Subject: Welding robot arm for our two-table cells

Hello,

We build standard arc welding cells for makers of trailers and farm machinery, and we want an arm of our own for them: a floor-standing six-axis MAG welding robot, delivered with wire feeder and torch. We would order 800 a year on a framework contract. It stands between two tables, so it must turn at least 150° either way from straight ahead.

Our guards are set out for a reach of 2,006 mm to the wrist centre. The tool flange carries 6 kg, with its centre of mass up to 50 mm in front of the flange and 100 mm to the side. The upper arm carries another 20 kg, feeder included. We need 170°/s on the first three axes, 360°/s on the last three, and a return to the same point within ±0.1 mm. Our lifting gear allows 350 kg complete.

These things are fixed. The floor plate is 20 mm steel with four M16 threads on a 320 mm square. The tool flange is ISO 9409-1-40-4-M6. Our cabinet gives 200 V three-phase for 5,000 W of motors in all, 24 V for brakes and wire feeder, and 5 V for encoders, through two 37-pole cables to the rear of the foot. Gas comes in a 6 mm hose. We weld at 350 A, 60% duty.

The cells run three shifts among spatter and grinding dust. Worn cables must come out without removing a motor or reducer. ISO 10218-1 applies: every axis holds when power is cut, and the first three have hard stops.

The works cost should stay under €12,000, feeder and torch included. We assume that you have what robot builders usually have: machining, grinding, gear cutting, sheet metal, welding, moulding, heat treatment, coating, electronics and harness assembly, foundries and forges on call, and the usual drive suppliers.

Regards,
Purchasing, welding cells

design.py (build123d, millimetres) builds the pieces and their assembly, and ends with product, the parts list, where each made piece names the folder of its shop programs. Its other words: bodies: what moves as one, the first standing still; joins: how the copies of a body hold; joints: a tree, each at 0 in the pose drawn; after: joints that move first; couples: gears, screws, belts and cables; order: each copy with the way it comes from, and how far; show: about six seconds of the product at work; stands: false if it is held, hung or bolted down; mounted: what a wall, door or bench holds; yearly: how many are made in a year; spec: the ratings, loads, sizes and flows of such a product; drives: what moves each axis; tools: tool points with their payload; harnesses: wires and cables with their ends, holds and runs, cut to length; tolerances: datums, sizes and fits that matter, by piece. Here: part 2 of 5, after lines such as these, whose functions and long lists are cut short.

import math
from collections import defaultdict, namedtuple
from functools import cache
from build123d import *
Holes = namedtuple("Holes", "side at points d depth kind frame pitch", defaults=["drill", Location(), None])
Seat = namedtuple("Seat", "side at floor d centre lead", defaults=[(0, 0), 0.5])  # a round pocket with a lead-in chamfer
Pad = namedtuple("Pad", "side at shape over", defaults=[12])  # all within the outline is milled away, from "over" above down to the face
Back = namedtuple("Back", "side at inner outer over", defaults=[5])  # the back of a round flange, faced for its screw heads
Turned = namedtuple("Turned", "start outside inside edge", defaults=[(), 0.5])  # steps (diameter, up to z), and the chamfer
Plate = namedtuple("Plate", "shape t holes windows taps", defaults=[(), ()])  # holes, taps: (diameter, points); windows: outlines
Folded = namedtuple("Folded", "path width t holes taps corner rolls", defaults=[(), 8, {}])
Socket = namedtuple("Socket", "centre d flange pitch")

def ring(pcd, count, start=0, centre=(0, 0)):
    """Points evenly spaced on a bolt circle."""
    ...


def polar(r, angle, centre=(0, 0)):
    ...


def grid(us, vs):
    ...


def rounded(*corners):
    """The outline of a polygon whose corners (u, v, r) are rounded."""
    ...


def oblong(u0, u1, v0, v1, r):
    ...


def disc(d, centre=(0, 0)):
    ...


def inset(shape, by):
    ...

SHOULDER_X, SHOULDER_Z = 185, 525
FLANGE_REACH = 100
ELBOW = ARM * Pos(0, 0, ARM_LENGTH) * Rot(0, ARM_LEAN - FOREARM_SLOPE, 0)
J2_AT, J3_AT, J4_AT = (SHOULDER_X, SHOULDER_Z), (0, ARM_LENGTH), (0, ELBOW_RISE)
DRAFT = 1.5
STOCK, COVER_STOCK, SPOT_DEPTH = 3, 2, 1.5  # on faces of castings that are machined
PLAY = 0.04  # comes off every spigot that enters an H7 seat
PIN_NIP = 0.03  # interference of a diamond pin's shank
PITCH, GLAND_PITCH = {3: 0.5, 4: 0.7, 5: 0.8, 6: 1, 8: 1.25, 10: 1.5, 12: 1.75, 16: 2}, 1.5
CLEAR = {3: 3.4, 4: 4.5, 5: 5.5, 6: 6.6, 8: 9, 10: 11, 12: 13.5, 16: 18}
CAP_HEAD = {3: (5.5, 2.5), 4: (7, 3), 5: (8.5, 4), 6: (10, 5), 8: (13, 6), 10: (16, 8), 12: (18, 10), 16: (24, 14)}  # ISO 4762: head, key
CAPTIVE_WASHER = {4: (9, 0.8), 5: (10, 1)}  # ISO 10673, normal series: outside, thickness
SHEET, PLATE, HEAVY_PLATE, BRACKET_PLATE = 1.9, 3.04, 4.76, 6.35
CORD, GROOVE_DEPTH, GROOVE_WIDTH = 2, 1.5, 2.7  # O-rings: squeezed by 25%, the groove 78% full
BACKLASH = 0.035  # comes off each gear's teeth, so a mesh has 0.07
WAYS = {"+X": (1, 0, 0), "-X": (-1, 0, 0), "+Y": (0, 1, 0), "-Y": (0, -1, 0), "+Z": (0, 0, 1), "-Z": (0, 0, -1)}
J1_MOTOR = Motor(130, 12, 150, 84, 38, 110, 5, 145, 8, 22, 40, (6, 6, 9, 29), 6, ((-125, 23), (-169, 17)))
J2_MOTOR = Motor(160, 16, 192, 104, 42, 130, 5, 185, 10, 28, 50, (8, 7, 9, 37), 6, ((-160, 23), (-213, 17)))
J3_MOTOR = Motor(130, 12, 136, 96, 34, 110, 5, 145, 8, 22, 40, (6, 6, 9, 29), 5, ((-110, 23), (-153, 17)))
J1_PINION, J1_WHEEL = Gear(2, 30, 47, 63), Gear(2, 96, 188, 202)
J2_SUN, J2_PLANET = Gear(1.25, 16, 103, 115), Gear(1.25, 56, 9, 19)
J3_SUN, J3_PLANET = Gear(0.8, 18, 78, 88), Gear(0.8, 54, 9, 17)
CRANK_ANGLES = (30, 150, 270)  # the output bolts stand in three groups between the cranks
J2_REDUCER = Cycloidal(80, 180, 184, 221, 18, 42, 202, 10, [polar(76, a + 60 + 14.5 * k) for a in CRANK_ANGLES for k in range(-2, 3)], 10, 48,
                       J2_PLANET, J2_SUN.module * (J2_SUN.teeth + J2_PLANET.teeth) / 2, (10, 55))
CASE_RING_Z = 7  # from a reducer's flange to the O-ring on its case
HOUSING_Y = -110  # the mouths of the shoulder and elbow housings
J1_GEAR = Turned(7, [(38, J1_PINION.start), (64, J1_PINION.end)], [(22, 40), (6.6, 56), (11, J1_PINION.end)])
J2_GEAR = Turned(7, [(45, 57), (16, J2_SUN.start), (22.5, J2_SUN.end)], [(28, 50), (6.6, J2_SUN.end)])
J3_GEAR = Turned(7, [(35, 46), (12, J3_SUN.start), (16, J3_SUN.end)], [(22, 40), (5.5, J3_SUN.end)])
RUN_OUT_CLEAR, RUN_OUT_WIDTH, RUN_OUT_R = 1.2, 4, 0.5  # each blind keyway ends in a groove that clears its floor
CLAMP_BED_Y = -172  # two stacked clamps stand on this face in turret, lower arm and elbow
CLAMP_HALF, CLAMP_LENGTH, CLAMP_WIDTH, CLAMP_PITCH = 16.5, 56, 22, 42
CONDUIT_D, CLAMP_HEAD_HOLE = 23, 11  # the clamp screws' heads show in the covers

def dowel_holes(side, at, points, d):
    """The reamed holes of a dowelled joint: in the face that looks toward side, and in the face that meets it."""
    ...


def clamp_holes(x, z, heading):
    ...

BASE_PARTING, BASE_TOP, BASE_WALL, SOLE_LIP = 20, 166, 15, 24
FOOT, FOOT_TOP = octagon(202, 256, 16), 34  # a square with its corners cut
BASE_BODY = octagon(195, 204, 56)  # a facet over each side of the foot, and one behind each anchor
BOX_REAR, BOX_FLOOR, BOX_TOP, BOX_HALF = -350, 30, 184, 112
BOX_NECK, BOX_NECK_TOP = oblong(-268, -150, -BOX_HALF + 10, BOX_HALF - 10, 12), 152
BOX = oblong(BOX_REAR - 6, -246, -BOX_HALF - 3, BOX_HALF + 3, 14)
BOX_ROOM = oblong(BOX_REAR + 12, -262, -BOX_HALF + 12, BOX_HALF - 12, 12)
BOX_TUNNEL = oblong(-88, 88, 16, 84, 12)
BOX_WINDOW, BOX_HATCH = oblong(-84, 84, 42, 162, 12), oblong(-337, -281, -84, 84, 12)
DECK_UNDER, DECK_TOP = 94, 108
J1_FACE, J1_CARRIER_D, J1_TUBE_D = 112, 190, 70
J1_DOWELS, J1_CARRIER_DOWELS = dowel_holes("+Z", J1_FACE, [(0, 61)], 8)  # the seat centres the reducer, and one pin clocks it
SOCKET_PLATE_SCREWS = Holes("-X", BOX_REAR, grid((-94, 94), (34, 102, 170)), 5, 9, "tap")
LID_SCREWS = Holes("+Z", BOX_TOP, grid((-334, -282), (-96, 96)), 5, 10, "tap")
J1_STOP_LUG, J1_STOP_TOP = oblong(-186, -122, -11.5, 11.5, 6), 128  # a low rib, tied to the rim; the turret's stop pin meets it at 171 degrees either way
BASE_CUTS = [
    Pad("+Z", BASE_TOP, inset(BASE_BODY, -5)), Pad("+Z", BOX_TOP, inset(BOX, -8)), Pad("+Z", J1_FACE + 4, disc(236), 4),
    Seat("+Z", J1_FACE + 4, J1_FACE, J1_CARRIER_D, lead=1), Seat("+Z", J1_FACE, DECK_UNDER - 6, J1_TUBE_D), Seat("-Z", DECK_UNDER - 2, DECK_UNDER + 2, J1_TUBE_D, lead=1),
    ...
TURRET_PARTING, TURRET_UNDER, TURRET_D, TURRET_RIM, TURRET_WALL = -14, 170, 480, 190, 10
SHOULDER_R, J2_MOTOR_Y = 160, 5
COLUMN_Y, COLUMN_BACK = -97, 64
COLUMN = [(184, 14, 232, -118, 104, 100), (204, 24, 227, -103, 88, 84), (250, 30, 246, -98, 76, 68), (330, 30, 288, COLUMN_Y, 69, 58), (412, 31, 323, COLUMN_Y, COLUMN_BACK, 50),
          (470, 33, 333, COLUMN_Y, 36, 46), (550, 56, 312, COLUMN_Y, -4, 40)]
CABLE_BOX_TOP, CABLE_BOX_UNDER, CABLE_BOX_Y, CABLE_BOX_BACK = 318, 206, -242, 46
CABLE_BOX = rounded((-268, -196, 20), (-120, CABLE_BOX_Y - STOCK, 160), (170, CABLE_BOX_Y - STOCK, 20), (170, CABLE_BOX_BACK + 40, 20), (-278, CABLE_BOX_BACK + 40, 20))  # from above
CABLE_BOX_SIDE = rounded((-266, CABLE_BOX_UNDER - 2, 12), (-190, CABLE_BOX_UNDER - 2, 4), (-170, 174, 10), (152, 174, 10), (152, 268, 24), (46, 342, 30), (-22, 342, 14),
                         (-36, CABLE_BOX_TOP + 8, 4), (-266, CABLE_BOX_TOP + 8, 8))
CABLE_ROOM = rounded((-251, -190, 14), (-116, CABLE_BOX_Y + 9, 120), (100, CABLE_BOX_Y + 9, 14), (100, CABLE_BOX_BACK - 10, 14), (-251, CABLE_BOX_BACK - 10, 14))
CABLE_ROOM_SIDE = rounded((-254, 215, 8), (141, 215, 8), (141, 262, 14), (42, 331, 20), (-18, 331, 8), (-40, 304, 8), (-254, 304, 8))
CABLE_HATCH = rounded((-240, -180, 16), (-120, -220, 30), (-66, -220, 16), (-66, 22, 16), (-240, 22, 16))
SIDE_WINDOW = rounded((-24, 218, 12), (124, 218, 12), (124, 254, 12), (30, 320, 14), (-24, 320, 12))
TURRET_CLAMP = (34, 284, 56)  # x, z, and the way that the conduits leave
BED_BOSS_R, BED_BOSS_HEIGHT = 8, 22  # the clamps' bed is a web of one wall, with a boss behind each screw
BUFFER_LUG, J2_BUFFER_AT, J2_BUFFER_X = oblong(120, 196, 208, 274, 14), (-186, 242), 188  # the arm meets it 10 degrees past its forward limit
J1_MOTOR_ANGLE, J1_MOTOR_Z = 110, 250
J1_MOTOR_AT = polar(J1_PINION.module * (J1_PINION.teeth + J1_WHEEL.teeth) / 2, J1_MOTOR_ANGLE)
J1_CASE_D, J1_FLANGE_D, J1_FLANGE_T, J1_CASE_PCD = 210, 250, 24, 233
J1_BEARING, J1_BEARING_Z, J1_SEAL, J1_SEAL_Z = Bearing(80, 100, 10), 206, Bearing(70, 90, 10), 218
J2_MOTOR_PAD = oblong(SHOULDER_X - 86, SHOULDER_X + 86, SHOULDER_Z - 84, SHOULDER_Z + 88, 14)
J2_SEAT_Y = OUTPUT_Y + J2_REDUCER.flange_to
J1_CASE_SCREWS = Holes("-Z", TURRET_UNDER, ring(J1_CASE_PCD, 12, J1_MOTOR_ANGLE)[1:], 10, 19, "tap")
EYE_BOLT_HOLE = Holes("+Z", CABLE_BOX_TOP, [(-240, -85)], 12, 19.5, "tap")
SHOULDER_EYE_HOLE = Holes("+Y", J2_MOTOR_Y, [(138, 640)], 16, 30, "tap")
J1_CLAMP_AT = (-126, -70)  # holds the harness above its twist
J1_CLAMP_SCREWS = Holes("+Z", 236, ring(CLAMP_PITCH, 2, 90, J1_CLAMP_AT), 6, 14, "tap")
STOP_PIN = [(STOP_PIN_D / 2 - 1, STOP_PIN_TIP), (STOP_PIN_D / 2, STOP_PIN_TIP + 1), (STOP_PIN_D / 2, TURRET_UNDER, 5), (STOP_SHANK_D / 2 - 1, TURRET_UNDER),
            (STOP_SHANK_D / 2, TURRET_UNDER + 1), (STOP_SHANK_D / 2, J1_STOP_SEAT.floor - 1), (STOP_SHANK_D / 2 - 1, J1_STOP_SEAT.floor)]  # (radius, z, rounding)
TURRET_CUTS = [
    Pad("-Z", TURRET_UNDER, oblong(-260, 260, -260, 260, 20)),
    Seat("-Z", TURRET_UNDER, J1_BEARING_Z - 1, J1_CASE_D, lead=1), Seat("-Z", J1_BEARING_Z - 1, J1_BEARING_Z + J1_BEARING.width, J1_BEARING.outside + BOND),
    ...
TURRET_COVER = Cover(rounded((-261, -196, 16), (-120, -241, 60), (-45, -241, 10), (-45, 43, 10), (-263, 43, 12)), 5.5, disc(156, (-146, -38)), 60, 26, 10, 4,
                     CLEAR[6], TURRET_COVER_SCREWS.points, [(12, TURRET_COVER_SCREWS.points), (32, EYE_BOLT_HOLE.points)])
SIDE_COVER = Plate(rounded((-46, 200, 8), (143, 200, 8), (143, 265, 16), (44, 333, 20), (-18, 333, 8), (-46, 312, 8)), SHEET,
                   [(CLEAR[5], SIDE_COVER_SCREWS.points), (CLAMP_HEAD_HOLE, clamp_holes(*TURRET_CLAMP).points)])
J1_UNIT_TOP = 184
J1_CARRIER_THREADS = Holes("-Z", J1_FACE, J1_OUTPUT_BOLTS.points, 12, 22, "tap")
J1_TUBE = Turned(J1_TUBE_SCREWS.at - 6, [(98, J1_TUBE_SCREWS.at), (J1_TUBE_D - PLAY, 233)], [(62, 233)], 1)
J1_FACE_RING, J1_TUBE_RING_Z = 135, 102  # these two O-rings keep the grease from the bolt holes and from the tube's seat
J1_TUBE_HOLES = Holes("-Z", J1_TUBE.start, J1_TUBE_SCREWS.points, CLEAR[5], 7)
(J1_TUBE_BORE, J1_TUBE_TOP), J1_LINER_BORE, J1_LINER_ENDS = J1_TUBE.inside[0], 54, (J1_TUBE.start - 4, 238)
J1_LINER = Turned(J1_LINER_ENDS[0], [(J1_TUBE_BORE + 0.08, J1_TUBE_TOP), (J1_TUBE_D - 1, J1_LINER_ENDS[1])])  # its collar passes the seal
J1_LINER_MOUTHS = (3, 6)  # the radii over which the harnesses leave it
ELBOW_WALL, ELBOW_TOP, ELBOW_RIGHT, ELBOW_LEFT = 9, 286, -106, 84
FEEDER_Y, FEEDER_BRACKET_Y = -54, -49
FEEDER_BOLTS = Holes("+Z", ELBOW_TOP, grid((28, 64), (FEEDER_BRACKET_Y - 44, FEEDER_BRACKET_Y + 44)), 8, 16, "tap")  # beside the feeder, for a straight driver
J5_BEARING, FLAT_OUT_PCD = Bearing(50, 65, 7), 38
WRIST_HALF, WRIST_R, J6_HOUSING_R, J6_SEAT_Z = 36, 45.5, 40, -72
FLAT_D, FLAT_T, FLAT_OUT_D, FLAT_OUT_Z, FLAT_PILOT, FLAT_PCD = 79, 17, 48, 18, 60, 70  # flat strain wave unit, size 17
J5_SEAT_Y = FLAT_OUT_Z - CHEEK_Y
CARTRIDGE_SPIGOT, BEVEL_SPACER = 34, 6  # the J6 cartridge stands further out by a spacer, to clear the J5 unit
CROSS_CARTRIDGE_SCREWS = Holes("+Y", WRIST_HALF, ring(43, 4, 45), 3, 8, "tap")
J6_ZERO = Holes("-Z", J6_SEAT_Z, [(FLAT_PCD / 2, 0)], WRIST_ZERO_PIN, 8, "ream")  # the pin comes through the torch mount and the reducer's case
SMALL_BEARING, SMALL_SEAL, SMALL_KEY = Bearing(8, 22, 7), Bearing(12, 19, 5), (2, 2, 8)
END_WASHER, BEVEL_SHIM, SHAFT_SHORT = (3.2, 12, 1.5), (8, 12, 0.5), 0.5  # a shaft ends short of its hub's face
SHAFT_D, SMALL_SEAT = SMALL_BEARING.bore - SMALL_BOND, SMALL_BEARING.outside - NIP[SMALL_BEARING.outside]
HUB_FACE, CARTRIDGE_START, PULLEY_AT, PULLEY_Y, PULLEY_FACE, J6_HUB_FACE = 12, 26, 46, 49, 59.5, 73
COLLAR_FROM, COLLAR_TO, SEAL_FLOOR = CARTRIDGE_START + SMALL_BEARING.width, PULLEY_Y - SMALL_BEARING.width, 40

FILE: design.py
CARTRIDGE_HOLES = Holes("+Z", PULLEY_Y, CROSS_CARTRIDGE_SCREWS.points, CLEAR[3], 14)
PULLEY_SHAFT, BEVEL_SHAFT = (Turned(HUB_FACE + SHAFT_SHORT, [(SHAFT_D, COLLAR_FROM + out), (SMALL_SEAL.bore, COLLAR_TO + out), (SHAFT_D, face - SHAFT_SHORT)])
                             for out, face in ((0, PULLEY_FACE), (BEVEL_SPACER, J6_HUB_FACE)))
SPACER = Turned(CARTRIDGE_START, [(SMALL_SEAL.bore, CARTRIDGE_START + BEVEL_SPACER)], [(8.1, CARTRIDGE_START + BEVEL_SPACER)], 0.2)
BEVEL_MODULE, BEVEL_TEETH, BEVEL_ROOT, BEVEL_SPIRAL = 1.5, 20, 1.8, 35  # 8.1 m/s at J6's top speed; the shims are chosen to set the backlash
BEVEL_BACK = CARTRIDGE_START - BEVEL_SHIM[2]
BEVEL_BLANK = [(19.2, HUB_FACE), (23.1, 10), (32.1, 13.9), (26, 17), (20, 17), (20, BEVEL_BACK - 0.5), (19, BEVEL_BACK)]  # (diameter, z)
# The wave generators, from their units' seating faces
J5_GENERATOR = Turned(HUB_FACE + J5_SEAT_Y, [(16, 0.1), (41.9, 6), (12, CARTRIDGE_START + J5_SEAT_Y)], [(SMALL_BEARING.bore, CARTRIDGE_START + J5_SEAT_Y)], 0.15)
J6_GENERATOR = Turned(PULLEY_Y + BEVEL_SPACER + J6_SEAT_Z, [(12, -16), (16, 0.1), (41.9, 6)], [(SMALL_BEARING.bore, J6_HUB_FACE + J6_SEAT_Z), (END_WASHER[1] + 0.4, 6)], 0.15)

# ---------------------------------------------------------------- tool flange, ISO 9409-1-40-4-M6
FLANGE_BACK = FLAT_OUT_Z - J6_SEAT_Z
FLANGE = Turned(FLANGE_BACK - 2, [(10 - PLAY, FLANGE_BACK), (50, FLANGE_REACH)], edge=0.3)
FLANGE_RECESS = Seat("+Z", FLANGE_REACH, FLANGE_REACH - 6, 25)
FLANGE_THREADS = Holes("+Z", FLANGE_REACH, ring(40, 4, 45), 6, 11, "tap through")
FLANGE_DOWEL = Holes("+Z", FLANGE_REACH, [(20, 0)], 6, 11, "ream")
FLANGE_HOLES = Holes("+Z", FLANGE_REACH, [polar(FLAT_OUT_PCD / 2, middle + aside) for middle in (90, 180, 270) for aside in (-15, 15)], CLEAR[4], 11)
FLANGE_SINKS = FLANGE_HOLES._replace(d=7.5, depth=4.5, kind="spot")  # the heads lie under the face, and leave the recess free
J6_DOWEL, FLANGE_BACK_DOWEL = dowel_holes("+Z", FLANGE_BACK, [polar(FLAT_OUT_PCD / 2, 22.5)], 4)

# ---------------------------------------------------------------- torch, in the wrist's frame
MOUNT_T, MOUNT_END, MOUNT_HALF, MOUNT_SPIGOT = 24, 70, 19, 5
MOUNT_SHAPE = [(0, 0, 28), (MOUNT_END - 1, 1 - MOUNT_HALF, 1), (MOUNT_END - 1, MOUNT_HALF - 1, 1)]
MOUNT_UNDER = -FLANGE_REACH - MOUNT_T
MOUNT_THREADS = Holes("+X", MOUNT_END, grid((-9, 9), [-FLANGE_REACH - MOUNT_T / 2]), 8, 16, "tap")
MOUNT_DOWELS = dowel_holes("+X", MOUNT_END, grid((-14, 14), [-119.5]), 4)  # each joint of the torch's holder has two, so that the tool point repeats
MOUNT_PIN = dowel_holes("+Z", -FLANGE_REACH, FLANGE_DOWEL.points, FLANGE_DOWEL.d)[0]
MOUNT_CUTS = [Holes("-Z", MOUNT_UNDER, FLANGE_THREADS.points, CLEAR[6], MOUNT_T + 1), Holes("-Z", MOUNT_UNDER, FLANGE_THREADS.points, 10.4, MOUNT_T - 4, "spot"),
              MOUNT_PIN, J6_ZERO._replace(side="+Z", at=-FLANGE_REACH, depth=MOUNT_T + 2), MOUNT_THREADS, MOUNT_DOWELS[0]]
BRACKET_X = 96
BRACKET_SHAPE = rounded((MOUNT_END, -102, 1), (MOUNT_END, -130, 4), (78, -142, 8), (78, -216, 3), (BRACKET_X, -216, 3), (BRACKET_X, -112, 4), (88, -102, 3))
BRACKET_HOLES = Holes("-X", 78, grid([0], (-160, -194)), CLEAR[8], 19)
BRACKET_SINK, BRACKET_DOWELS = 8.5, dowel_holes("+X", BRACKET_X, [(12, -153), (-12, -199)], 4)
BRACKET_CUTS = [Holes("+X", BRACKET_X, MOUNT_THREADS.points, CLEAR[8], 27), Holes("+X", BRACKET_X, MOUNT_THREADS.points, 14, 15, "spot"), BRACKET_DOWELS[0],
                BRACKET_HOLES, BRACKET_HOLES._replace(d=14, depth=BRACKET_SINK, kind="spot"), MOUNT_DOWELS[1]]
TORCH_X, SENSOR_FACE = 146, 114
INSULATOR_SHAPE = oblong(-31, 31, -204, -148, 4)
INSULATOR_HOLES = Holes("-X", BRACKET_X, grid((-24, 24), (-158, -194)), CLEAR[5], 19)
# The earthed inserts and dowels are blind, with 6 of laminate behind them; the live screws' heads are sunk and capped
INSULATOR_SINKS = INSULATOR_HOLES._replace(d=9.5, depth=12, kind="spot")
INSERT_HOLES, INSERT = Holes("-X", BRACKET_X, BRACKET_HOLES.points, 12.1, 12, "spot"), (8, 12, 11)
SENSOR_DOWELS = dowel_holes("+X", SENSOR_FACE, grid((-24, 24), [-176]), 4)
INSULATOR_CUTS = [INSULATOR_HOLES, INSULATOR_SINKS, INSERT_HOLES, BRACKET_DOWELS[1], SENSOR_DOWELS[0]]
TORCH_CABLE_X, SENSOR_PLUG_X = TORCH_X - 8, TORCH_X + 21
SENSOR_PLUG_TOP, TORCH_NUT_TOP, SENSOR_TOP, SENSOR_WAIST, SENSOR_END, NUT_END = -50, -124, -138, -206, -282, -322
SUPPORT_D, SUPPORT_TIP_D, SUPPORT_LENGTH, SUPPORT_TAIL = 29, 23, 140, (12, 120)  # holds the cable off the wrist; the sensor's lead leaves it at (x, z)
NECK_D, NECK_BEND, NECK_R, NECK_ANGLE = 16, -358, 70, 45
NOZZLE_FROM, NOZZLE_TO = 104, 176  # along the neck, from the end of its bend
HOLDER_FROM, NECK_COLLAR = NOZZLE_FROM - 26, (NECK_D, 24, 8)  # an insulating collar at each end of the neck

# ---------------------------------------------------------------- wire feeder
FEEDER_TILT, FEEDER_KNEE = 15, (95, ELBOW_TOP + BRACKET_PLATE)
TAIL_KNEE, TAIL_LENGTH, TAIL_SLOPE, TAIL_SCREWS = (-50, FEEDER_KNEE[1]), 58, 55, grid((26, 42), (-30, 30))
FEEDER_BRACKET = Folded([polar(-TAIL_LENGTH, TAIL_SLOPE, TAIL_KNEE), TAIL_KNEE, FEEDER_KNEE, polar(122, FEEDER_TILT, FEEDER_KNEE)], 108, BRACKET_PLATE,
                        [(1, CLEAR[8], [(x - TAIL_KNEE[0], y - FEEDER_BRACKET_Y) for x, y in FEEDER_BOLTS.points]), (2, CLEAR[6], grid((46, 106), (-23, 17)))], [(0, 6, TAIL_SCREWS)])
# The conduit bracket lies on the feeder bracket's tail, kinks out backward and ends in a rolled hook, over which the user's wire conduit and welding cable hang.
# Two saddles take their pull; they run on over the feeder bracket to the inlet.
SADDLES, SADDLE_PITCH, SADDLE_RISE, SADDLE_T = (72, 98), 72, 14, 1.5
GUIDE_START, GUIDE_LAP, GUIDE_KINK, GUIDE_LENGTH = 7, 44, 42, 120
HOOK_R, HOOK_ANGLE, HOOK_LENGTH = 25, 130, 85
CONDUIT_BRACKET = Folded([polar(-HOOK_LENGTH, HOOK_ANGLE, (-GUIDE_LENGTH, 0)), (-GUIDE_LENGTH, 0), (0, 0), polar(GUIDE_LAP, GUIDE_KINK)], 88, PLATE,
                         [(2, CLEAR[6], [(along - GUIDE_START, y) for along, y in TAIL_SCREWS])], [(1, 5, grid(SADDLES, (-SADDLE_PITCH / 2, SADDLE_PITCH / 2)))], 10, {1: HOOK_R})
FEEDER = ELBOW * Pos(0, FEEDER_Y, 0) * Pos(FEEDER_KNEE[0], 0, FEEDER_KNEE[1]) * Rot(0, -FEEDER_TILT, 0) * Pos(122, 0, 80)  # x runs along the wire, from the outlet
FEEDER_FRAME = oblong(-176, 0, -45, 68, 6)
FEEDER_THREADS = Holes("-Z", -80, [(along - 122, y + FEEDER_BRACKET_Y - FEEDER_Y) for along, y in FEEDER_BRACKET.holes[1][2]], 6, 14, "tap")
FEEDER_KNOBS = Holes("-Y", -30, [(-10, 58), (-140, 58)], 5, 9, "tap")
FEEDER_SOCKET, FEEDER_BARB, FEEDER_SENSOR_SOCKET = (10, 22, -34), (14, -18, -37), (8, -2, -38)
FEEDER_OUTLET = Holes("+X", 0, [(0, 0)], 12, 12, "tap")
BOOT_END, BOOT_TAIL = 190, (140, -20)  # the sensor's lead leaves the boot at (x, z)

# ---------------------------------------------------------------- sockets, board and battery
SOCKETS = [Socket((-52, 74), 52, 63.5, 49.2), Socket((56, 74), 40, 52, 42)]  # power, signal
GAS_INLET, EARTH_STUD = (-10, 54), (-11, 96)
# The harnesses' lower clamps stand on a bracket of the socket plate, and come out with it through the rear window.
HARNESS_BRACKET_AT, BASE_CLAMP_REACH = (-1, 72), 110
HARNESS_BRACKET = Folded([(0, -30), (0, 0), (BASE_CLAMP_REACH + 12, 0)], CLAMP_LENGTH, HEAVY_PLATE,
                         [(0, CLEAR[5], grid([9], (-18, 18))), (1, CLEAR[6], ring(CLAMP_PITCH, 2, 90, (BASE_CLAMP_REACH, 0)))], corner=5)
HARNESS_BRACKET_SCREWS = [(HARNESS_BRACKET_AT[0] - HARNESS_BRACKET.path[0][1] - along, HARNESS_BRACKET_AT[1] + z) for along, z in HARNESS_BRACKET.holes[0][2]]
BOARD_SIZE, BOARD_AT, BOARD_T, BOARD_GAP = (140, 50), (0, 132), 1.6, 10
BOARD_HOLES = grid((-65, 65), (-20, 20))
ENCODER_PINS = ["+5V", "GND", "VBAT", "GND", "SD{}+", "SD{}-", "SCREEN"]
FEED_PINS = [["5V_IN", "GND", *[f"SD{axis}{pole}" for axis in axes for pole in "+-"]] for axes in ((1, 2, 3), (4, 5, 6))]
SOCKET_SCREWS = [p for socket in SOCKETS for p in ring(socket.pitch * math.sqrt(2), 4, 45, socket.centre)]
BOARD_POSTS = [(BOARD_AT[0] + u, BOARD_AT[1] + v) for u, v in BOARD_HOLES]
SOCKET_PLATE = Plate(oblong(-102, 102, 26, 178, 6), HEAVY_PLATE, [(CLEAR[5], SOCKET_PLATE_SCREWS.points), *[(s.d + 1, [s.centre]) for s in SOCKETS], (8.5, [GAS_INLET])], (),
                     [(4, [*SOCKET_SCREWS, EARTH_STUD]), (3, BOARD_POSTS), (5, HARNESS_BRACKET_SCREWS)])
BATTERY_AT, BATTERY_EARS = (-310, 0), Holes("+Z", 0, grid([0], (-34, 34)), 3, 8, "tap")
LID = Plate(oblong(-344, -273, -106, 106, 8), SHEET, [(CLEAR[5], LID_SCREWS.points), (CLEAR[3], [(BATTERY_AT[0], v) for _, v in BATTERY_EARS.points])])


# ================================================================ ways of building
def spot(axis, at, point=(0, 0)):
    """The point (u, v) in the plane across an axis."""
    place = list(point[:2])
    place.insert("XYZ".index(axis[-1]), at)
    return Vector(*place)


def facing(side, at, point=(0, 0)):
    """A place whose z looks toward side and whose x runs along u."""
    return Plane(spot(side, at, point), x_dir=spot(side, 0, (1, 0)), z_dir=WAYS[side]).location


def mouths(holes, lift=0):
    return [holes.frame * facing(holes.side, holes.at, p) * Pos(0, 0, lift) for p in holes.points]


def arcs(shape):
    """For each circle of an outline: where its arc begins, its middle and its end."""
    headings = []
    for (u, v, r), (p, q, s) in zip(shape, shape[1:] + shape[:1]):
        headings.append(math.degrees(math.atan2(q - v, p - u) + math.asin((r - s) / math.hypot(p - u, q - v))))
    out = []
    for (u, v, r), enter, leave in zip(shape, headings[-1:] + headings, headings):
        turn = (leave - enter) % 360 if r > 0 else -((enter - leave) % 360)
        out.append([polar(r, enter + turn * k / 2 - 90, (u, v)) for k in range(3)])
    return out


def wire(shape, axis="Z", at=0):
    if len(shape) == 1:
        return Wire([Edge.make_circle(shape[0][2], Plane(facing("+" + axis[-1], at, shape[0]) * Rot(0, 0, 180)))])
    bows = [[spot(axis, at, p) for p in bow] for bow in arcs(shape)]
    return Wire([e for bow, after in zip(bows, bows[1:] + bows[:1]) for e in (Edge.make_three_point_arc(*bow), Edge.make_line(bow[2], after[0]))])


def sketch(shape, axis="Z", at=0):
    return Face(wire(shape, axis, at))


def edges_at(solid, axis, at):
    k = "XYZ".index(axis)
    return [e for e in solid.edges() if all(abs(tuple(e @ t)[k] - at) < 1e-3 for t in (0, 0.3, 0.7))]


def prism(shape, axis, start, end, edge=0):
    """An outline extruded along an axis, with both ends rounded by edge."""
    solid = Solid.extrude(sketch(shape, axis, start), spot(axis, end - start))
    return solid.fillet(edge, edges_at(solid, axis, start) + edges_at(solid, axis, end)) if edge else solid


def drawn(shape, axis, parting, *ends, draft=DRAFT):
    """An outline drawn from the parting to each end (at, edge radius), with draft."""
    levels = sorted([parting, *(at for at, _ in ends)])
    solid = Solid.make_loft([wire(inset(shape, abs(at - parting) * math.tan(math.radians(draft))), axis, at) for at in levels], ruled=True)
    for at, edge in ends:
        if edge:
            solid = solid.fillet(edge, edges_at(solid, axis, at))
    return solid


def flowing(rows, axis, count=14):
    """A smooth loft through outlines (at, shape) with like numbers of circles; the sections are laid at even steps so that it doesn't bulge."""
    flat = [[at, *(n for circle in shape for n in circle)] for at, shape in rows]
    steps = [math.hypot(b[0] - a[0], max(abs(v - u) for u, v in zip(a[1:], b[1:]))) for a, b in zip(flat, flat[1:])]
    rates = [[(v - u) / h for u, v in zip(a, b)] for a, b, h in zip(flat, flat[1:], steps)]
    slopes = [rates[0], *([2 * p * q / (p + q) if p * q > 0 else 0 for p, q in zip(a, b)] for a, b in zip(rates, rates[1:])), rates[-1]]
    sections = []
    for i in range(count):
        s, k = i * sum(steps) / (count - 1), 0
        while k < len(steps) - 1 and s > steps[k]:
            s, k = s - steps[k], k + 1
        t, h = s / steps[k], steps[k]
        at, *n = [(1 + 2 * t) * (1 - t) ** 2 * a + t * (1 - t) ** 2 * h * p + t * t * (3 - 2 * t) * b + t * t * (t - 1) * h * q
                  for a, b, p, q in zip(flat[k], flat[k + 1], slopes[k], slopes[k + 1])]
        sections.append(wire(list(zip(n[::3], n[1::3], n[2::3])), axis, at))
    return Solid.make_loft(sections)


def spun(axis, centre, *corners):
    """A solid of revolution through corners (radius, place on the axis, rounding); it is closed along the axis."""
    points = [(0, corners[0][1]), *(c[:2] for c in corners), (0, corners[-1][1])]
    face = Face(Wire.make_polygon([(0, r, z) for r, z in points]))
    for r, z, *edge in corners:
        if edge:
            face = face.fillet_2d(edge[0], [face.vertices().sort_by_distance((0, r, z))[0]])
    return Solid.revolve(face, 360, Axis.Z).moved(facing("+" + axis, 0, centre))


def hollow_edges(part):
    """The sharp inside edges of a part."""
    sides, found = defaultdict(list), []
    for face in part.faces():
        for edge in face.edges():
            sides[edge].append((face, edge))
    for pair in sides.values():
        if len(pair) == 2:
            (a, edge), (b, _) = pair
            if a.normal_at(edge @ 0.5).cross(b.normal_at(edge @ 0.5)).dot(edge % 0.5) < -0.1:
                found.append(edge)
    return found


def blend_in(builder, solid, radius):
    """Adds a solid, and fillets the inside corners that it makes with what is there."""
    before = {tuple(round(v, 2) for v in e @ 0.5) for e in hollow_edges(builder.part)}
    add(solid)
    skin = solid.shell()
    corners = [e for e in hollow_edges(builder.part) if tuple(round(v, 2) for v in e @ 0.5) not in before and skin.distance_to(e @ 0.5) < 0.01]
    fillet(corners, radius)


def pitch_of(holes):
    return holes.pitch or PITCH[holes.d]


def tap_drill(holes):
    return round(holes.d - pitch_of(holes) + 0.001, 1)


def drilled_depth(holes):
    return holes.depth + 2.5 * pitch_of(holes) if holes.kind == "tap" else holes.depth


def cutters(feature):
    """What a machined feature takes away."""
    if isinstance(feature, Pad):
        return [prism(feature.shape, feature.side[1], feature.at, feature.at + feature.over * sum(WAYS[feature.side]))]
    if isinstance(feature, Back):
        outer, inner = (cutters(Pad(feature.side, feature.at, disc(d), feature.over))[0] for d in (feature.outer + 2, feature.inner))
        return [outer - inner]
    r = feature.d / 2
    if isinstance(feature, Seat):
        mouth = [(r + feature.lead, 0), (r, -feature.lead)] if feature.lead else [(r, 0)]
        return [spun("Z", (0, 0), *mouth, (r, -abs(feature.at - feature.floor))).moved(facing(feature.side, feature.at, feature.centre))]
    steps = [(r, 0), (r, -feature.depth)]
    if feature.kind == "tap":
        steps += [(tap_drill(feature) / 2, -feature.depth), (tap_drill(feature) / 2, -drilled_depth(feature))]
    if feature.kind in ("tap", "drill", "ream"):
        steps.append((0.05, steps[-1][1] - 0.6 * steps[-1][0]))  # the drill's point
    hole = spun("Z", (0, 0), *steps)
    return [hole.moved(place) for place in mouths(feature)]


def machine(*features):
    for feature in features:
        add(cutters(feature), mode=Mode.SUBTRACT, clean=False)


def contour(start, steps, edge):
    """Corners (diameter, z) of turned steps with their edges chamfered; edge < 0 for a bore."""
    points, c = [], abs(edge)
    for k, (d, end) in enumerate(steps):
        free = [not 0 <= n < len(steps) or (d - steps[n][0]) * edge > 2 * c * c for n in (k - 1, k + 1)]
        points += [(d - 2 * edge, start), (d, start + c)] if free[0] else [(d, start)]
        points += [(d, end - c), (d - 2 * edge, end)] if free[1] else [(d, end)]
        start = end
    return points


def half_section(piece):
    inside = contour(piece.start, piece.inside, -piece.edge) or [(0, piece.start), (0, piece.outside[-1][1])]
    return Face(Wire.make_polygon([(d / 2, 0, z) for d, z in contour(piece.start, piece.outside, piece.edge) + inside[::-1]]))


def half_tooth(module, teeth, r):
    """Half the angle that a 20 degree involute tooth fills at radius r."""
    pitch_r, pressure = module * teeth / 2, math.radians(20)
    here = math.acos(min(pitch_r * math.cos(pressure) / r, 1))
    return math.degrees((math.pi / 2 - BACKLASH / module) / teeth + math.tan(pressure) - pressure - math.tan(here) + here)


def tooth_gaps(gear):
    """The ring round a spur gear's teeth; a tooth stands on +x."""
    m, z = gear.module, gear.teeth
    root, tip = m * (z / 2 - 1.25), m * (z / 2 + 1.1)
    foot = max(root, m * z / 2 * math.cos(math.radians(20)))
    edges = []
    for k in range(z):
        up, down = ([(*polar(r, k * 360 / z + way * half_tooth(m, z, r)), gear.start) for r in (root, foot, (foot + tip) / 2, tip)] for way in (-1, 1))
        after = (*polar(root, (k + 1) * 360 / z - half_tooth(m, z, root)), gear.start)
        edges += [Edge.make_three_point_arc(*up[1:]), Edge.make_line(up[3], down[3]), Edge.make_three_point_arc(*down[1:]), Edge.make_line(down[0], after)]
        if foot > root:
            edges += [Edge.make_line(*up[:2]), Edge.make_line(*down[:2])]
    return Face(wire(disc(2 * tip + 2), "Z", gear.start), [Wire(edges)])


def cut_teeth(gear):
    extrude(tooth_gaps(gear), gear.end - gear.start, dir=(0, 0, 1), mode=Mode.SUBTRACT)


def turned(piece, *features):
    with BuildPart() as part:
        revolve(half_section(piece), Axis.Z)
        machine(*features)
    return part.part


def casting(outer, cores, features):
    with BuildPart() as part:
        add(outer)
        add(cores, mode=Mode.SUBTRACT, clean=False)
        machine(*features)
    return part.part


def plate(piece):
    with BuildPart() as part:
        extrude(sketch(piece.shape), piece.t, dir=(0, 0, 1))
        for window in piece.windows:
            extrude(sketch(window), piece.t, dir=(0, 0, 1), mode=Mode.SUBTRACT)
        for d, points in [*piece.holes, *piece.taps]:
            with Locations(*points):
                Hole(d / 2)
    return part.part


def on_leg(piece, leg, point):
    """A place on the upper face of a folded strip: (along the leg from its first corner, y)."""
    a, b = (Vector(x, 0, z) for x, z in piece.path[leg:leg + 2])
    way = (b - a).normalized()
    return Plane(a + way * point[0] + Vector(0, point[1], 0), x_dir=way, z_dir=way.cross(Vector(0, 1, 0))).location


def folded(piece):
    """A strip bent with an inside radius of one thickness, or rolled."""
    top = [Vector(x, -piece.width / 2, z) for x, z in piece.path]
    ups = [on_leg(piece, k, (0, 0)).z_axis.direction for k in range(len(top) - 1)]
    under = [p - (a + b) * (piece.t / (1 + a.dot(b))) for p, a, b in zip(top, ups[:1] + ups, ups + ups[-1:])]
    side = Face(Wire.make_polygon(top + under[::-1]))
    for k in range(1, len(top) - 1):
        rises = ups[k - 1].cross(ups[k]).Y < 0
        for corner, inner in ((top[k], rises), (under[k], not rises)):
            side = side.fillet_2d(piece.rolls.get(k, piece.t) + (0 if inner else piece.t), [side.vertices().sort_by_distance(corner)[0]])
    with BuildPart() as part:
        extrude(side, piece.width, dir=(0, 1, 0))
        fillet([e for e in part.edges().filter_by(GeomType.LINE) if abs(e.length - piece.t) < 1e-3], piece.corner)
        for leg, d, points in [*piece.holes, *piece.taps]:
            with Locations(*[on_leg(piece, leg, p) for p in points]):
                Cylinder(d / 2, 2.2 * piece.t, mode=Mode.SUBTRACT)
    return part.part


def cover_outer(piece):
    with BuildPart() as cover:
        add(drawn(piece.shape, "Z", -COVER_STOCK, (piece.t, 1)))
        blend_in(cover, drawn(piece.dome, "Z", 0, (piece.height, piece.edge), draft=piece.draft), piece.edge / 4)
    return cover.part


def cover_room(piece):
    return drawn(inset(piece.dome, piece.wall), "Z", -COVER_STOCK, (piece.height - piece.wall, max(piece.edge - piece.wall, 2)), draft=piece.draft)


def cover_cuts(piece):
    return [Pad("-Z", 0, inset(piece.shape, -12), COVER_STOCK), Holes("-Z", 0, piece.points, piece.hole, piece.t + 0.5),
            *[Holes("+Z", piece.t, points, d, SPOT_DEPTH, "spot") for d, points in piece.seats]]


def cast_cover(piece):
    return casting(cover_outer(piece), cover_room(piece), cover_cuts(piece))


# ================================================================ standard parts
def make_cap_screw(d, length):
    head, key = CAP_HEAD[d]
    with BuildPart() as screw:
        revolve(half_section(Turned(-length, [(d, 0), (head, d)], edge=min(d / 10, 0.6))), Axis.Z)
        with BuildSketch(Plane.XY.offset(d)):
            RegularPolygon(key / 2, 6, major_radius=False)
        extrude(amount=-0.55 * d, mode=Mode.SUBTRACT)
    return screw.part


def hexagon(across, start, end):
    with BuildSketch(Plane.XY.offset(start)) as flats:
        RegularPolygon(across / 2, 6, major_radius=False)
    extrude(flats.sketch, end - start)


def make_dowel(d, length):
    return turned(Turned(0, [(d, length)]))


def make_diamond_pin(d, length):
    """Shank, undercut and a sliding head, which is relieved to two lands, so that it locates along y only."""
    with BuildPart() as pin:
        revolve(half_section(Turned(0, [(d + PIN_NIP, length / 2), (d - 0.4, length / 2 + 0.6), (d - 0.01, length)])), Axis.Z)
        with BuildSketch(Plane.XY.offset(length / 2)):
            Circle(d)
            Polygon((0.38 * d, 0), (0, 0.72 * d), (-0.38 * d, 0), (0, -0.72 * d), align=None, mode=Mode.SUBTRACT)
        extrude(amount=length / 2, mode=Mode.SUBTRACT)
    return pin.part


def make_washer(bore, outside, t):
    return turned(Turned(0, [(outside, t)], [(bore, t)], 0.1))


def make_bearing_ring(size, inner):
    gap = size.bore + 0.32 * (size.outside - size.bore)
    return turned(Turned(0, [(gap if inner else size.outside, size.width)], [(size.bore if inner else gap + 0.1, size.width)], 0.2))


def make_lip_seal(size):
    r, h, w = size.bore / 2, (size.outside - size.bore) / 2, size.width
    case = [(0.93, 0), (1, 0.1), (1, 0.9), (0.93, 1), (0.76, 1), (0.72, 0.95), (0.72, 0.28)]
    lip = [(0.3, 0.28), (0.25, 0.42), (0.4, 0.6), (0.36, 0.88), (0.23, 0.95), (0, 0.74), (0, 0.7), (0.2, 0.28), (0.22, 0)]
    with BuildPart() as seal:
        with BuildSketch(Plane.XZ):
            Polygon(*[(r + a * h, b * w) for a, b in case], *[(r + a * w, b * w) for a, b in lip], align=None)
        revolve(axis=Axis.Z)
    return seal.part


def make_o_ring(bore, cord=CORD):
    with BuildPart() as seal:
        Torus((bore + cord) / 2, cord / 2)
    return seal.part


def key_outline(width, start, end):
    return [(0, start + width / 2, width / 2), (0, end - width / 2, width / 2)]


def make_key(width, height, length):
    with BuildPart() as key:
        with BuildSketch():
            SlotOverall(length, width)
        extrude(amount=height)
        chamfer(key.faces().sort_by(Axis.Z)[0].edges() + key.faces().sort_by(Axis.Z)[-1].edges(), 0.2)
    return key.part


def make_gland(bore):
    with BuildPart() as gland:
        add(spun("Z", (0, 0), (8, -8), (8, 7), (9, 7), (9, 24, 3)))
        hexagon(19, 0, 3.5)
        hexagon(19, 7, 18)
        Hole(bore / 2)
        machine(Seat("-Z", -8, 8, 11))
    return gland.part


def make_grease_plug():
    with BuildPart() as plug:
        revolve(half_section(Turned(-8, [(8, 0), (12, 3)])), Axis.Z)
        with BuildSketch(Plane.XY.offset(3)):
            RegularPolygon(2, 6, major_radius=False)
        extrude(amount=-4, mode=Mode.SUBTRACT)
    return plug.part


def make_buffer(d, height, stud):
    with BuildPart() as buffer:
        add(spun("Z", (0, 0), (stud / 2, -1.4 * stud), (stud / 2, 0), (d / 2, 0), (d / 2, height, 3)))
    return buffer.part


def make_eye_bolt(d, length, eye, outside):
    """DIN 580: the collar is as wide as the eye."""
    with BuildPart() as bolt:
        add(spun("Z", (0, 0), (d / 2, -length), (d / 2, 0), (eye / 2, 0), (eye / 2, 5), (d / 2 + 2, d)))
        with Locations((0, 0, outside / 2 + 0.2)):
            Torus((outside + eye) / 4, (outside - eye) / 4, rotation=(90, 0, 0))
    return bolt.part


def make_earth_screw():
    with BuildPart() as screw:
        add(Pos(0, 0, 1.5) * make_cap_screw(4, 6))
        Cylinder(4, 1.5, align=(Align.CENTER, Align.CENTER, Align.MIN))
    return screw.part

def make_washer_screw(d, length):
    outside, t = CAPTIVE_WASHER[d]
    with BuildPart() as screw:
        add(Pos(0, 0, t) * make_cap_screw(d, length))
        Cylinder(outside / 2, t, align=(Align.CENTER, Align.CENTER, Align.MIN))
    return screw.part


def make_nut(d, height):
    with BuildPart() as nut:
        hexagon(CAP_HEAD[d][0], 0, height)
        Hole(d / 2)
    return nut.part


def make_saddle():
    r, ear = SADDLE_RISE, SADDLE_PITCH / 2 + 7
    with BuildPart() as saddle:
        extrude(sketch(oblong(-8, 8, -ear, ear, 5)), SADDLE_T, dir=(0, 0, 1))
        for radius, mode in ((r + SADDLE_T, Mode.ADD), (r, Mode.SUBTRACT)):
            extrude(sketch([(0, -r, radius), (0, r, radius)], "X"), 8, both=True, mode=mode)
        split(bisect_by=Plane.XY)
        with GridLocations(0, SADDLE_PITCH, 1, 2):
            Hole(CLEAR[5] / 2)
    return saddle.part


def make_clamp_half(bore):
    with BuildPart() as half:
        Box(CLAMP_WIDTH, CLAMP_LENGTH, CLAMP_HALF, align=(Align.CENTER, Align.CENTER, Align.MIN))
        fillet(half.edges().filter_by(Axis.Z), 4)
        Cylinder(bore / 2, CLAMP_WIDTH, rotation=(0, 90, 0), mode=Mode.SUBTRACT)
        with GridLocations(0, CLAMP_PITCH, 1, 2):
            Hole(CLEAR[6] / 2)
    return half.part


# ================================================================ motors and main reducers
def has_round_sockets(motor):
    return motor.size > 100


def socket_mouth(motor, which):
    """Where a motor's power (0) or encoder (1) socket opens; z looks out of it."""
    z, across = motor.sockets[which]
    return facing("+X", motor.size / 2 + 20, (0, z)) if has_round_sockets(motor) else facing("+X", motor.size / 2 + 8, (5, z))


def make_motor_case(motor):
    half, cap = motor.size / 2, motor.cap / 2
    notch = motor.pcd / 2 / math.sqrt(2) - CAP_HEAD[motor.screw][0] / 2 - 1.5  # room for the screws along the corners
    with BuildPart() as case:
        add(prism(oblong(-half, half, -half, half, half / 8), "Z", -motor.length, 0))
        add(prism(oblong(-cap, half, -cap, cap, cap / 3), "Z", -motor.length - motor.cap_length, -motor.length + 6, cap / 12))  # encoder
        for turn in range(0, 360, 90):
            add(Rot(0, 0, turn) * prism(oblong(notch, motor.size, notch, motor.size, motor.screw), "Z", -300, -motor.plate), mode=Mode.SUBTRACT)
        for z in (motor.plate + 4, 0.68 * motor.length):  # seams between flange, stator and brake
            with BuildSketch(Plane.XY.offset(-z)):
                Rectangle(2 * motor.size, 2 * motor.size)
                Rectangle(0.98 * motor.size, 0.98 * motor.size, mode=Mode.SUBTRACT)
            extrude(amount=-motor.size / 60, mode=Mode.SUBTRACT)
        revolve(half_section(Turned(-1, [(motor.pilot - PLAY, motor.pilot_length)])), Axis.Z)
        for which, (_, across) in enumerate(motor.sockets):
            shape = disc(across) if has_round_sockets(motor) else oblong(-6, 6, -across / 2, across / 2, 1.2)
            add(socket_mouth(motor, which) * prism(shape, "Z", -22, 0))
            add(socket_mouth(motor, which) * prism(inset(shape, 0.9), "Z", -2 if motor.key else -6, 0), mode=Mode.SUBTRACT)
        add(rotor_outline(motor, 0.05), mode=Mode.SUBTRACT)
        machine(Holes("+Z", 0, ring(motor.pcd, 4, 45), CLEAR[motor.screw], motor.plate, "spot"))
    return case.part


def rotor_outline(motor, gap=0):
    r, core = motor.shaft / 2 + gap, motor.size / 4 + gap
    return spun("Z", (0, 0), (r, -motor.length - gap), (r, -0.66 * motor.length - gap), (core, -0.66 * motor.length - gap), (core, -2 * motor.plate + gap),
                (r, -2 * motor.plate + gap), (r, motor.shaft_length - 0.6), (r - 0.6, motor.shaft_length))


def shaft_end_thread(motor):
    return Holes("+Z", motor.shaft_length, [(0, 0)], motor.end_screw, 18, "tap")


def make_motor_shaft(motor):
    width, height, start, end = motor.key
    with BuildPart() as rotor:
        add(rotor_outline(motor))
        add(prism(key_outline(width, start, end), "X", 0, key_top(motor.shaft, height)))
        if motor.end_screw:
            machine(shaft_end_thread(motor))
    return rotor.part


def key_top(shaft, height):
    return shaft / 2 + 0.4 * height


def keyway(bore, key):
    """Width and reach from the axis of a hub's keyway (DIN 6885)."""
    return key[0], round(bore / 2 + 0.47 * key[1], 1)


def cut_keyway(bore, key, start, end):
    width, reach = keyway(bore, key)
    add(Solid.make_box(reach, width, end - start, Plane((0, -width / 2, start))), mode=Mode.SUBTRACT)


def keyway_end(motor):
    return motor.key[3] + 2


def run_out_d(motor):
    return 2 * (keyway(motor.shaft, motor.key)[1] + RUN_OUT_CLEAR)


def input_gear(blank, gear, motor):
    run_out = [(run_out_d(motor) / 2, keyway_end(motor) + along, RUN_OUT_R) for along in (0, RUN_OUT_WIDTH)]
    with BuildPart() as part:
        revolve(half_section(blank), Axis.Z)
        add(spun("Z", (0, 0), *run_out), mode=Mode.SUBTRACT)
        cut_keyway(motor.shaft, motor.key, 0, keyway_end(motor))
        cut_teeth(gear)
    return part.part


def make_j1_pinion():
    return input_gear(J1_GEAR, J1_PINION, J1_MOTOR)


def make_j2_input_gear():
    return input_gear(J2_GEAR, J2_SUN, J2_MOTOR)


def make_j3_input_gear():
    return input_gear(J3_GEAR, J3_SUN, J3_MOTOR)


def carrier_steps(unit, gap=0):
    """Output flange, main bearing, the two cycloid discs in the ring of pins, and the second main bearing."""
    race = unit.output - 12 + 2 * gap
    return [(unit.output - PLAY, 7.5), (race, 0.42 * unit.length + gap), (race - 10, 0.74 * unit.length - gap), (race, unit.length)]


def crank_steps(unit, gap=0):
    d = unit.crank * 0.36 + 2 * gap
    return [(d, 0.42 * unit.length - gap), (d + 6, 0.74 * unit.length + gap), (d, unit.length - 3 + gap)]


def output_threads(unit):
    return Holes("-Z", 0, unit.out_points, unit.out_screw, 2 * unit.out_screw, "tap")


def carrier_dowel(unit):
    return dowel_holes("-Z", 0, [(0, unit.dowel[1])], unit.dowel[0])[0]


def face_groove(bore, z=0, cord=CORD):
    """For an O-ring of that bore in a face that looks down."""
    top, width = z + GROOVE_DEPTH * cord / CORD, GROOVE_WIDTH * cord / CORD
    revolve(half_section(Turned(z - 1, [(bore + cord + width, top)], [(bore + cord - width, top)], 0.1)), Axis.Z, mode=Mode.SUBTRACT)


def spigot_groove(d, z):
    """For an O-ring on a spigot that enters a seat of diameter d."""
    with BuildSketch(Plane.XZ) as section:
        with Locations((d / 2, z)):
            Rectangle(2 * GROOVE_DEPTH, GROOVE_WIDTH)
    revolve(section.sketch, Axis.Z, mode=Mode.SUBTRACT)


def make_reducer_case(unit):
    with BuildPart() as case:
        revolve(half_section(Turned(8, [(unit.body - PLAY, unit.flange_from), (unit.flange, unit.flange_to), (unit.body - PLAY, unit.length)], carrier_steps(unit, 0.05)[1:], 0.3)), Axis.Z)
        spigot_groove(unit.body, unit.flange_to + CASE_RING_Z)
        machine(Holes("-Z", unit.flange_from, ring(unit.pcd, 12, 15), CLEAR[unit.screw], unit.flange_to - unit.flange_from, "spot"))
    return case.part


def make_reducer_carrier(unit):
    with BuildPart() as carrier:
        revolve(half_section(Turned(0, carrier_steps(unit), [(unit.bore, unit.length)])), Axis.Z)
        pocket = turned(Turned(-1, [(unit.gear.module * (unit.gear.teeth + 2) + 2, unit.gear.end + 2), *crank_steps(unit, 0.05)], edge=0.2))
        with PolarLocations(unit.crank, 3, CRANK_ANGLES[0]):
            add(pocket, mode=Mode.SUBTRACT)
        face_groove(unit.output - 8)
        machine(output_threads(unit), carrier_dowel(unit))
    return carrier.part


def make_reducer_crank(unit):
    with BuildPart() as crank:
        revolve(half_section(Turned(unit.gear.start, [(unit.gear.module * (unit.gear.teeth + 2), unit.gear.end), *crank_steps(unit)], edge=0.3)), Axis.Z)
        cut_teeth(unit.gear)
    return crank.part


# ================================================================ base
@cache
def base_outer():
    with BuildPart() as base:
        add(drawn(BASE_BODY, "Z", BASE_PARTING, (BASE_TOP + STOCK, 0)))
        blend_in(base, drawn(FOOT, "Z", BASE_PARTING, (-STOCK, 0), (FOOT_TOP, 3)), 3)
        add(drawn(BOX_NECK, "Z", BASE_PARTING, (-STOCK, 0), (BOX_NECK_TOP, 10)))
        add(drawn(BOX, "Z", BASE_PARTING, (BOX_TOP + STOCK, 0)))
        add(drawn(inset(BASE_BODY, BASE_WALL), "Z", BASE_TOP + 10, (DECK_TOP, 6)), mode=Mode.SUBTRACT)  # the reducer's well
        add(spun("Z", (0, 0), (111, DECK_TOP - 2), (106, J1_FACE + 6)))
        add(drawn(J1_STOP_LUG, "Z", DECK_TOP - 2, (J1_STOP_TOP, 2)))
    return base.part


@cache
def base_core():
    with BuildPart() as core:
        add(drawn(inset(BASE_BODY, BASE_WALL), "Z", FOOT_TOP, (14, 6), (DECK_UNDER, 12)))
        add(prism(inset(BASE_BODY, SOLE_LIP), "Z", -STOCK, BASE_PARTING))
        add(spun("Z", (0, 0), (96, DECK_UNDER - 5), (101, DECK_UNDER + 1)), mode=Mode.SUBTRACT)  # the boss for the output bolts
        add(prism(disc(J1_TUBE_D - 2 * STOCK), "Z", BASE_PARTING, J1_FACE + 6))
        add(drawn(oblong(-210, -122, -40, 40, 14), "Z", DECK_UNDER + 1, (DECK_UNDER - 7, 3), draft=20), mode=Mode.SUBTRACT)  # the deck is thicker under the stop
        add(prism(BOX_TUNNEL, "X", -250, -140))
        add(prism(oblong(-290, -216, 34, BOX_NECK_TOP - 12, 10), "Y", -86, 86, 8))
        add(prism(BOX_ROOM, "Z", BOX_FLOOR, BOX_TOP - 14, 8))
        add(prism(BOX_WINDOW, "X", BOX_REAR - 8, BOX_REAR + 30))
        add(prism(BOX_HATCH, "Z", BOX_TOP - 30, BOX_TOP + STOCK))
    return core.part


def make_base():
    return casting(base_outer(), base_core(), BASE_CUTS)


# ================================================================ turret
def conduit_slot(x, z, heading):
    """The outline of the slot through which the conduits leave a clamp."""
    return [(*polar(along, heading, (x, z)), r) for along, r in ((8, CONDUIT_D / 2 + 5), (80, CONDUIT_D / 2 + 20))]


def column(wall=0):
    """The column that carries the shoulder, or with a wall the room in it; front and rear are crowned at the parting for draft."""
    rows = [(z, inset([(x1 - r - 1.5, y0 + r, r), (x1 - 0.6 * r, min(TURRET_PARTING, y1 - 44), 0.6 * r), (x1 - 0.7 * r - 1.5, y1 - 0.7 * r, 0.7 * r),
                       (x0 + 64, y1 - 22, 22), (x0 + 22, min(TURRET_PARTING, y1 - 44), 22), (x0 + 24, y0 + 22, 22)], wall)) for z, x0, x1, y0, y1, r in COLUMN]
    return flowing(rows[1:-2] if wall else rows, "Z", 8 if wall else 24)


@cache
def turret_outer():
    y, (mx, my) = TURRET_PARTING, J1_MOTOR_AT
    over_the_box = spun("Z", (0, 0), (340, 140), (340, BOX_TOP + 16), (228, BOX_TOP + 12), (228, 150))  # it swings over the base's connector box
    cable_box = (drawn(CABLE_BOX_SIDE, "Y", y, (CABLE_BOX_Y - 10, 0), (CABLE_BOX_BACK, 3)) & prism(CABLE_BOX, "Z", 150, 360)) - over_the_box
    with BuildPart() as turret:
        add(column())
        blend_in(turret, drawn(disc(2 * SHOULDER_R, J2_AT), "Y", y, (HOUSING_Y - STOCK, 12), (J2_MOTOR_Y - 3, 14)), 6)
        blend_in(turret, cable_box.solid(), 5)
        add(spun("Z", (0, 0), (TURRET_D / 2, 150), (TURRET_D / 2, TURRET_RIM, 8), (140, TURRET_RIM + 4, 12), (128, 224, 12), (60, 232)))  # disc and gear case
        add(drawn(oblong(SHOULDER_X - 84, SHOULDER_X + 84, SHOULDER_Z - 82, SHOULDER_Z + 84, 14), "Y", y, (J2_MOTOR_Y + STOCK, 0)))  # J2 motor pad
        add(drawn(inset(J2_MOTOR_PAD, -6), "Y", 80, (J2_MOTOR_Y + STOCK, 0), draft=3), mode=Mode.SUBTRACT)
        add(drawn(BUFFER_LUG, "Y", y, (J2_BUFFER_AT[0] - 32, 6)))
        add(drawn(disc(40, SHOULDER_EYE_HOLE.points[0]), "Y", y, (J2_MOTOR_Y + STOCK, 0)))
        add(drawn(oblong(mx - 73, mx + 73, 176, J1_MOTOR_Z + 8, 8), "Y", y, (my + 68, 2)))  # J1 motor pad
        for way in (1, -1):  # the underside has draft until it is faced
            split(bisect_by=Plane((0, y, TURRET_UNDER - 2 * STOCK), z_dir=(0, way * math.tan(math.radians(1.1)), 1)))
    return turret.part


@cache
def turret_cores():
    x, z, _ = TURRET_CLAMP
    bed_back = CLAMP_BED_Y - STOCK + TURRET_WALL
    bed_boss = [(BED_BOSS_R + 4, CLAMP_BED_Y), (BED_BOSS_R + 4, bed_back), (BED_BOSS_R, bed_back, 3), (BED_BOSS_R - 0.5, CLAMP_BED_Y + BED_BOSS_HEIGHT, 2)]
    with BuildPart() as room:
        add(prism(CABLE_ROOM, "Z", 200, 340) & prism(CABLE_ROOM_SIDE, "Y", -250, 50))
        add(column(TURRET_WALL + 1))
        add(prism(rounded((-144, -160, 14), (-50, -210, 30), (50, -210, 30), (120, -176, 14), (120, -126, 14), (-144, -126, 14)), "Z", TURRET_UNDER + 13, 240, 8))
        add(prism(disc(2 * (SHOULDER_R - TURRET_WALL - 1), J2_AT), "Y", COLUMN_Y + TURRET_WALL, -9, 8))  # round the J2 reducer
        add(prism(SIDE_WINDOW, "Y", CABLE_BOX_Y - STOCK, COLUMN_Y - 2))
        add(prism(conduit_slot(*TURRET_CLAMP), "Y", CABLE_BOX_Y - STOCK, CLAMP_BED_Y + 2))
        add(prism(CABLE_HATCH, "Z", CABLE_BOX_TOP - 30, CABLE_BOX_TOP + 10))
        add(spun("Y", J2_AT, (122, HOUSING_Y), (122, J2_SEAT_Y + 6, 5), (112, J2_SEAT_Y + 14, 5), (107, 0)), mode=Mode.SUBTRACT)
        add(prism(oblong(SHOULDER_X, SHOULDER_X + 170, SHOULDER_Z - 11, SHOULDER_Z + 11, 4), "Y", -44, 0), mode=Mode.SUBTRACT)  # rib round the grease way
        add(spun("Z", (0, 0), (134, 190), (128, 224, 12), (60, 232)), mode=Mode.SUBTRACT)
        add(prism(oblong(x - 34, x + 34, z - 30, 340, 10), "Y", CLAMP_BED_Y - STOCK, bed_back), mode=Mode.SUBTRACT)  # bed of the conduit clamps
        add([spun("Y", screw, *bed_boss) for screw in clamp_holes(*TURRET_CLAMP).points], mode=Mode.SUBTRACT)
        add(prism([(*p, 19) for p in ring(25, 2, 90, J1_CLAMP_AT)], "Z", 200, J1_CLAMP_SCREWS.at + STOCK), mode=Mode.SUBTRACT)
        add(prism(disc(36, EYE_BOLT_HOLE.points[0]), "Z", CABLE_BOX_TOP - 28, CABLE_BOX_TOP + 12), mode=Mode.SUBTRACT)
        add(prism(disc(40, SHOULDER_EYE_HOLE.points[0]), "Y", -40, 0, 6), mode=Mode.SUBTRACT)
        add(spun("Z", (0, 0), (J1_CASE_D / 2 - STOCK, 160), (J1_CASE_D / 2 - STOCK, J1_BEARING_Z - 4, 3), (39, J1_BEARING_Z - 4), (39, 240)))  # J1 gear chamber
        add(spun("Z", J1_MOTOR_AT, (42, 183, 6), (42, 228, 8), (32, 230), (32, J1_MOTOR_Z + 9)))  # and its pinion's
    r = J2_REDUCER.body / 2
    shoulder = spun("Y", J2_AT, (r + 17, HOUSING_Y - STOCK), (r + 17, J2_SEAT_Y - STOCK), (r - STOCK, J2_SEAT_Y - STOCK), (r - STOCK, J2_SEAT_Y + 16), (r + 1, J2_SEAT_Y + 21),
                    (r + 4, -24, 4), (60, -19), (26, -19), (26, J2_MOTOR_Y + STOCK))
    return [room.part, shoulder]


def make_turret():
    return casting(turret_outer(), turret_cores(), TURRET_CUTS)


def make_turret_cover():
    with BuildPart() as cover:
        add(cast_cover(TURRET_COVER))
        with Locations(*EYE_BOLT_HOLE.points):
            Hole(CLEAR[EYE_BOLT_HOLE.d] / 2)
    return cover.part


def make_turret_side_cover():
    return plate(SIDE_COVER)


def make_j1_case():
    bore = J1_CARRIER_D + 0.06
    steps = [(J1_CASE_D - PLAY, TURRET_UNDER - J1_FLANGE_T), (J1_FLANGE_D, TURRET_UNDER), (J1_CASE_D - PLAY, J1_UNIT_TOP)]
    with BuildPart() as case:
        revolve(half_section(Turned(J1_FACE + 8, steps, [(bore, 140.05), (bore - 10, 163.95), (bore, J1_UNIT_TOP)], 0.3)), Axis.Z)
        spigot_groove(J1_CASE_D, TURRET_UNDER + CASE_RING_Z)
        machine(Holes("+Z", TURRET_UNDER, J1_CASE_SCREWS.points, CLEAR[10], J1_FLANGE_T, "spot"))
    return case.part


def make_j1_carrier():
    d = J1_CARRIER_D - PLAY
    with BuildPart() as carrier:
        revolve(half_section(Turned(J1_FACE, [(d, 140), (d - 10, 164), (d, J1_UNIT_TOP)], [(J1_TUBE_D + 2, 165.9), (92.1, J1_UNIT_TOP)])), Axis.Z)
        face_groove(J1_FACE_RING, J1_FACE)
        machine(J1_CARRIER_THREADS, J1_CARRIER_DOWELS)
    return carrier.part


def make_j1_centre_gear():
    top = J1_BEARING_Z + J1_BEARING.width
    steps = [(92, J1_WHEEL.start), (J1_WHEEL.module * (J1_WHEEL.teeth + 2), J1_WHEEL.end), (85, J1_BEARING_Z), (J1_BEARING.bore, top)]
    with BuildPart() as gear:
        revolve(half_section(Turned(166, steps, [(J1_TUBE_D + 2, top)])), Axis.Z)
        cut_teeth(J1_WHEEL)
    return gear.part


def make_cable_tube():
    with BuildPart() as tube:
        revolve(half_section(J1_TUBE), Axis.Z)
        spigot_groove(J1_TUBE_D, J1_TUBE_RING_Z)
        machine(J1_TUBE_HOLES)
    return tube.part


def make_j1_liner():
    with BuildPart() as liner:
        revolve(half_section(J1_LINER), Axis.Z)
        extrude(sketch(disc(J1_LINER_BORE)), J1_LINER_ENDS[1], dir=(0, 0, 1), mode=Mode.SUBTRACT)
        for z, radius in zip(J1_LINER_ENDS, J1_LINER_MOUTHS):
            fillet(min(edges_at(liner.part, "Z", z), key=lambda e: e.length), radius)
    return liner.part


def make_j1_stop_pin():
    with BuildPart() as pin:
        add(spun("Z", (0, 0), *STOP_PIN))
    return pin.part
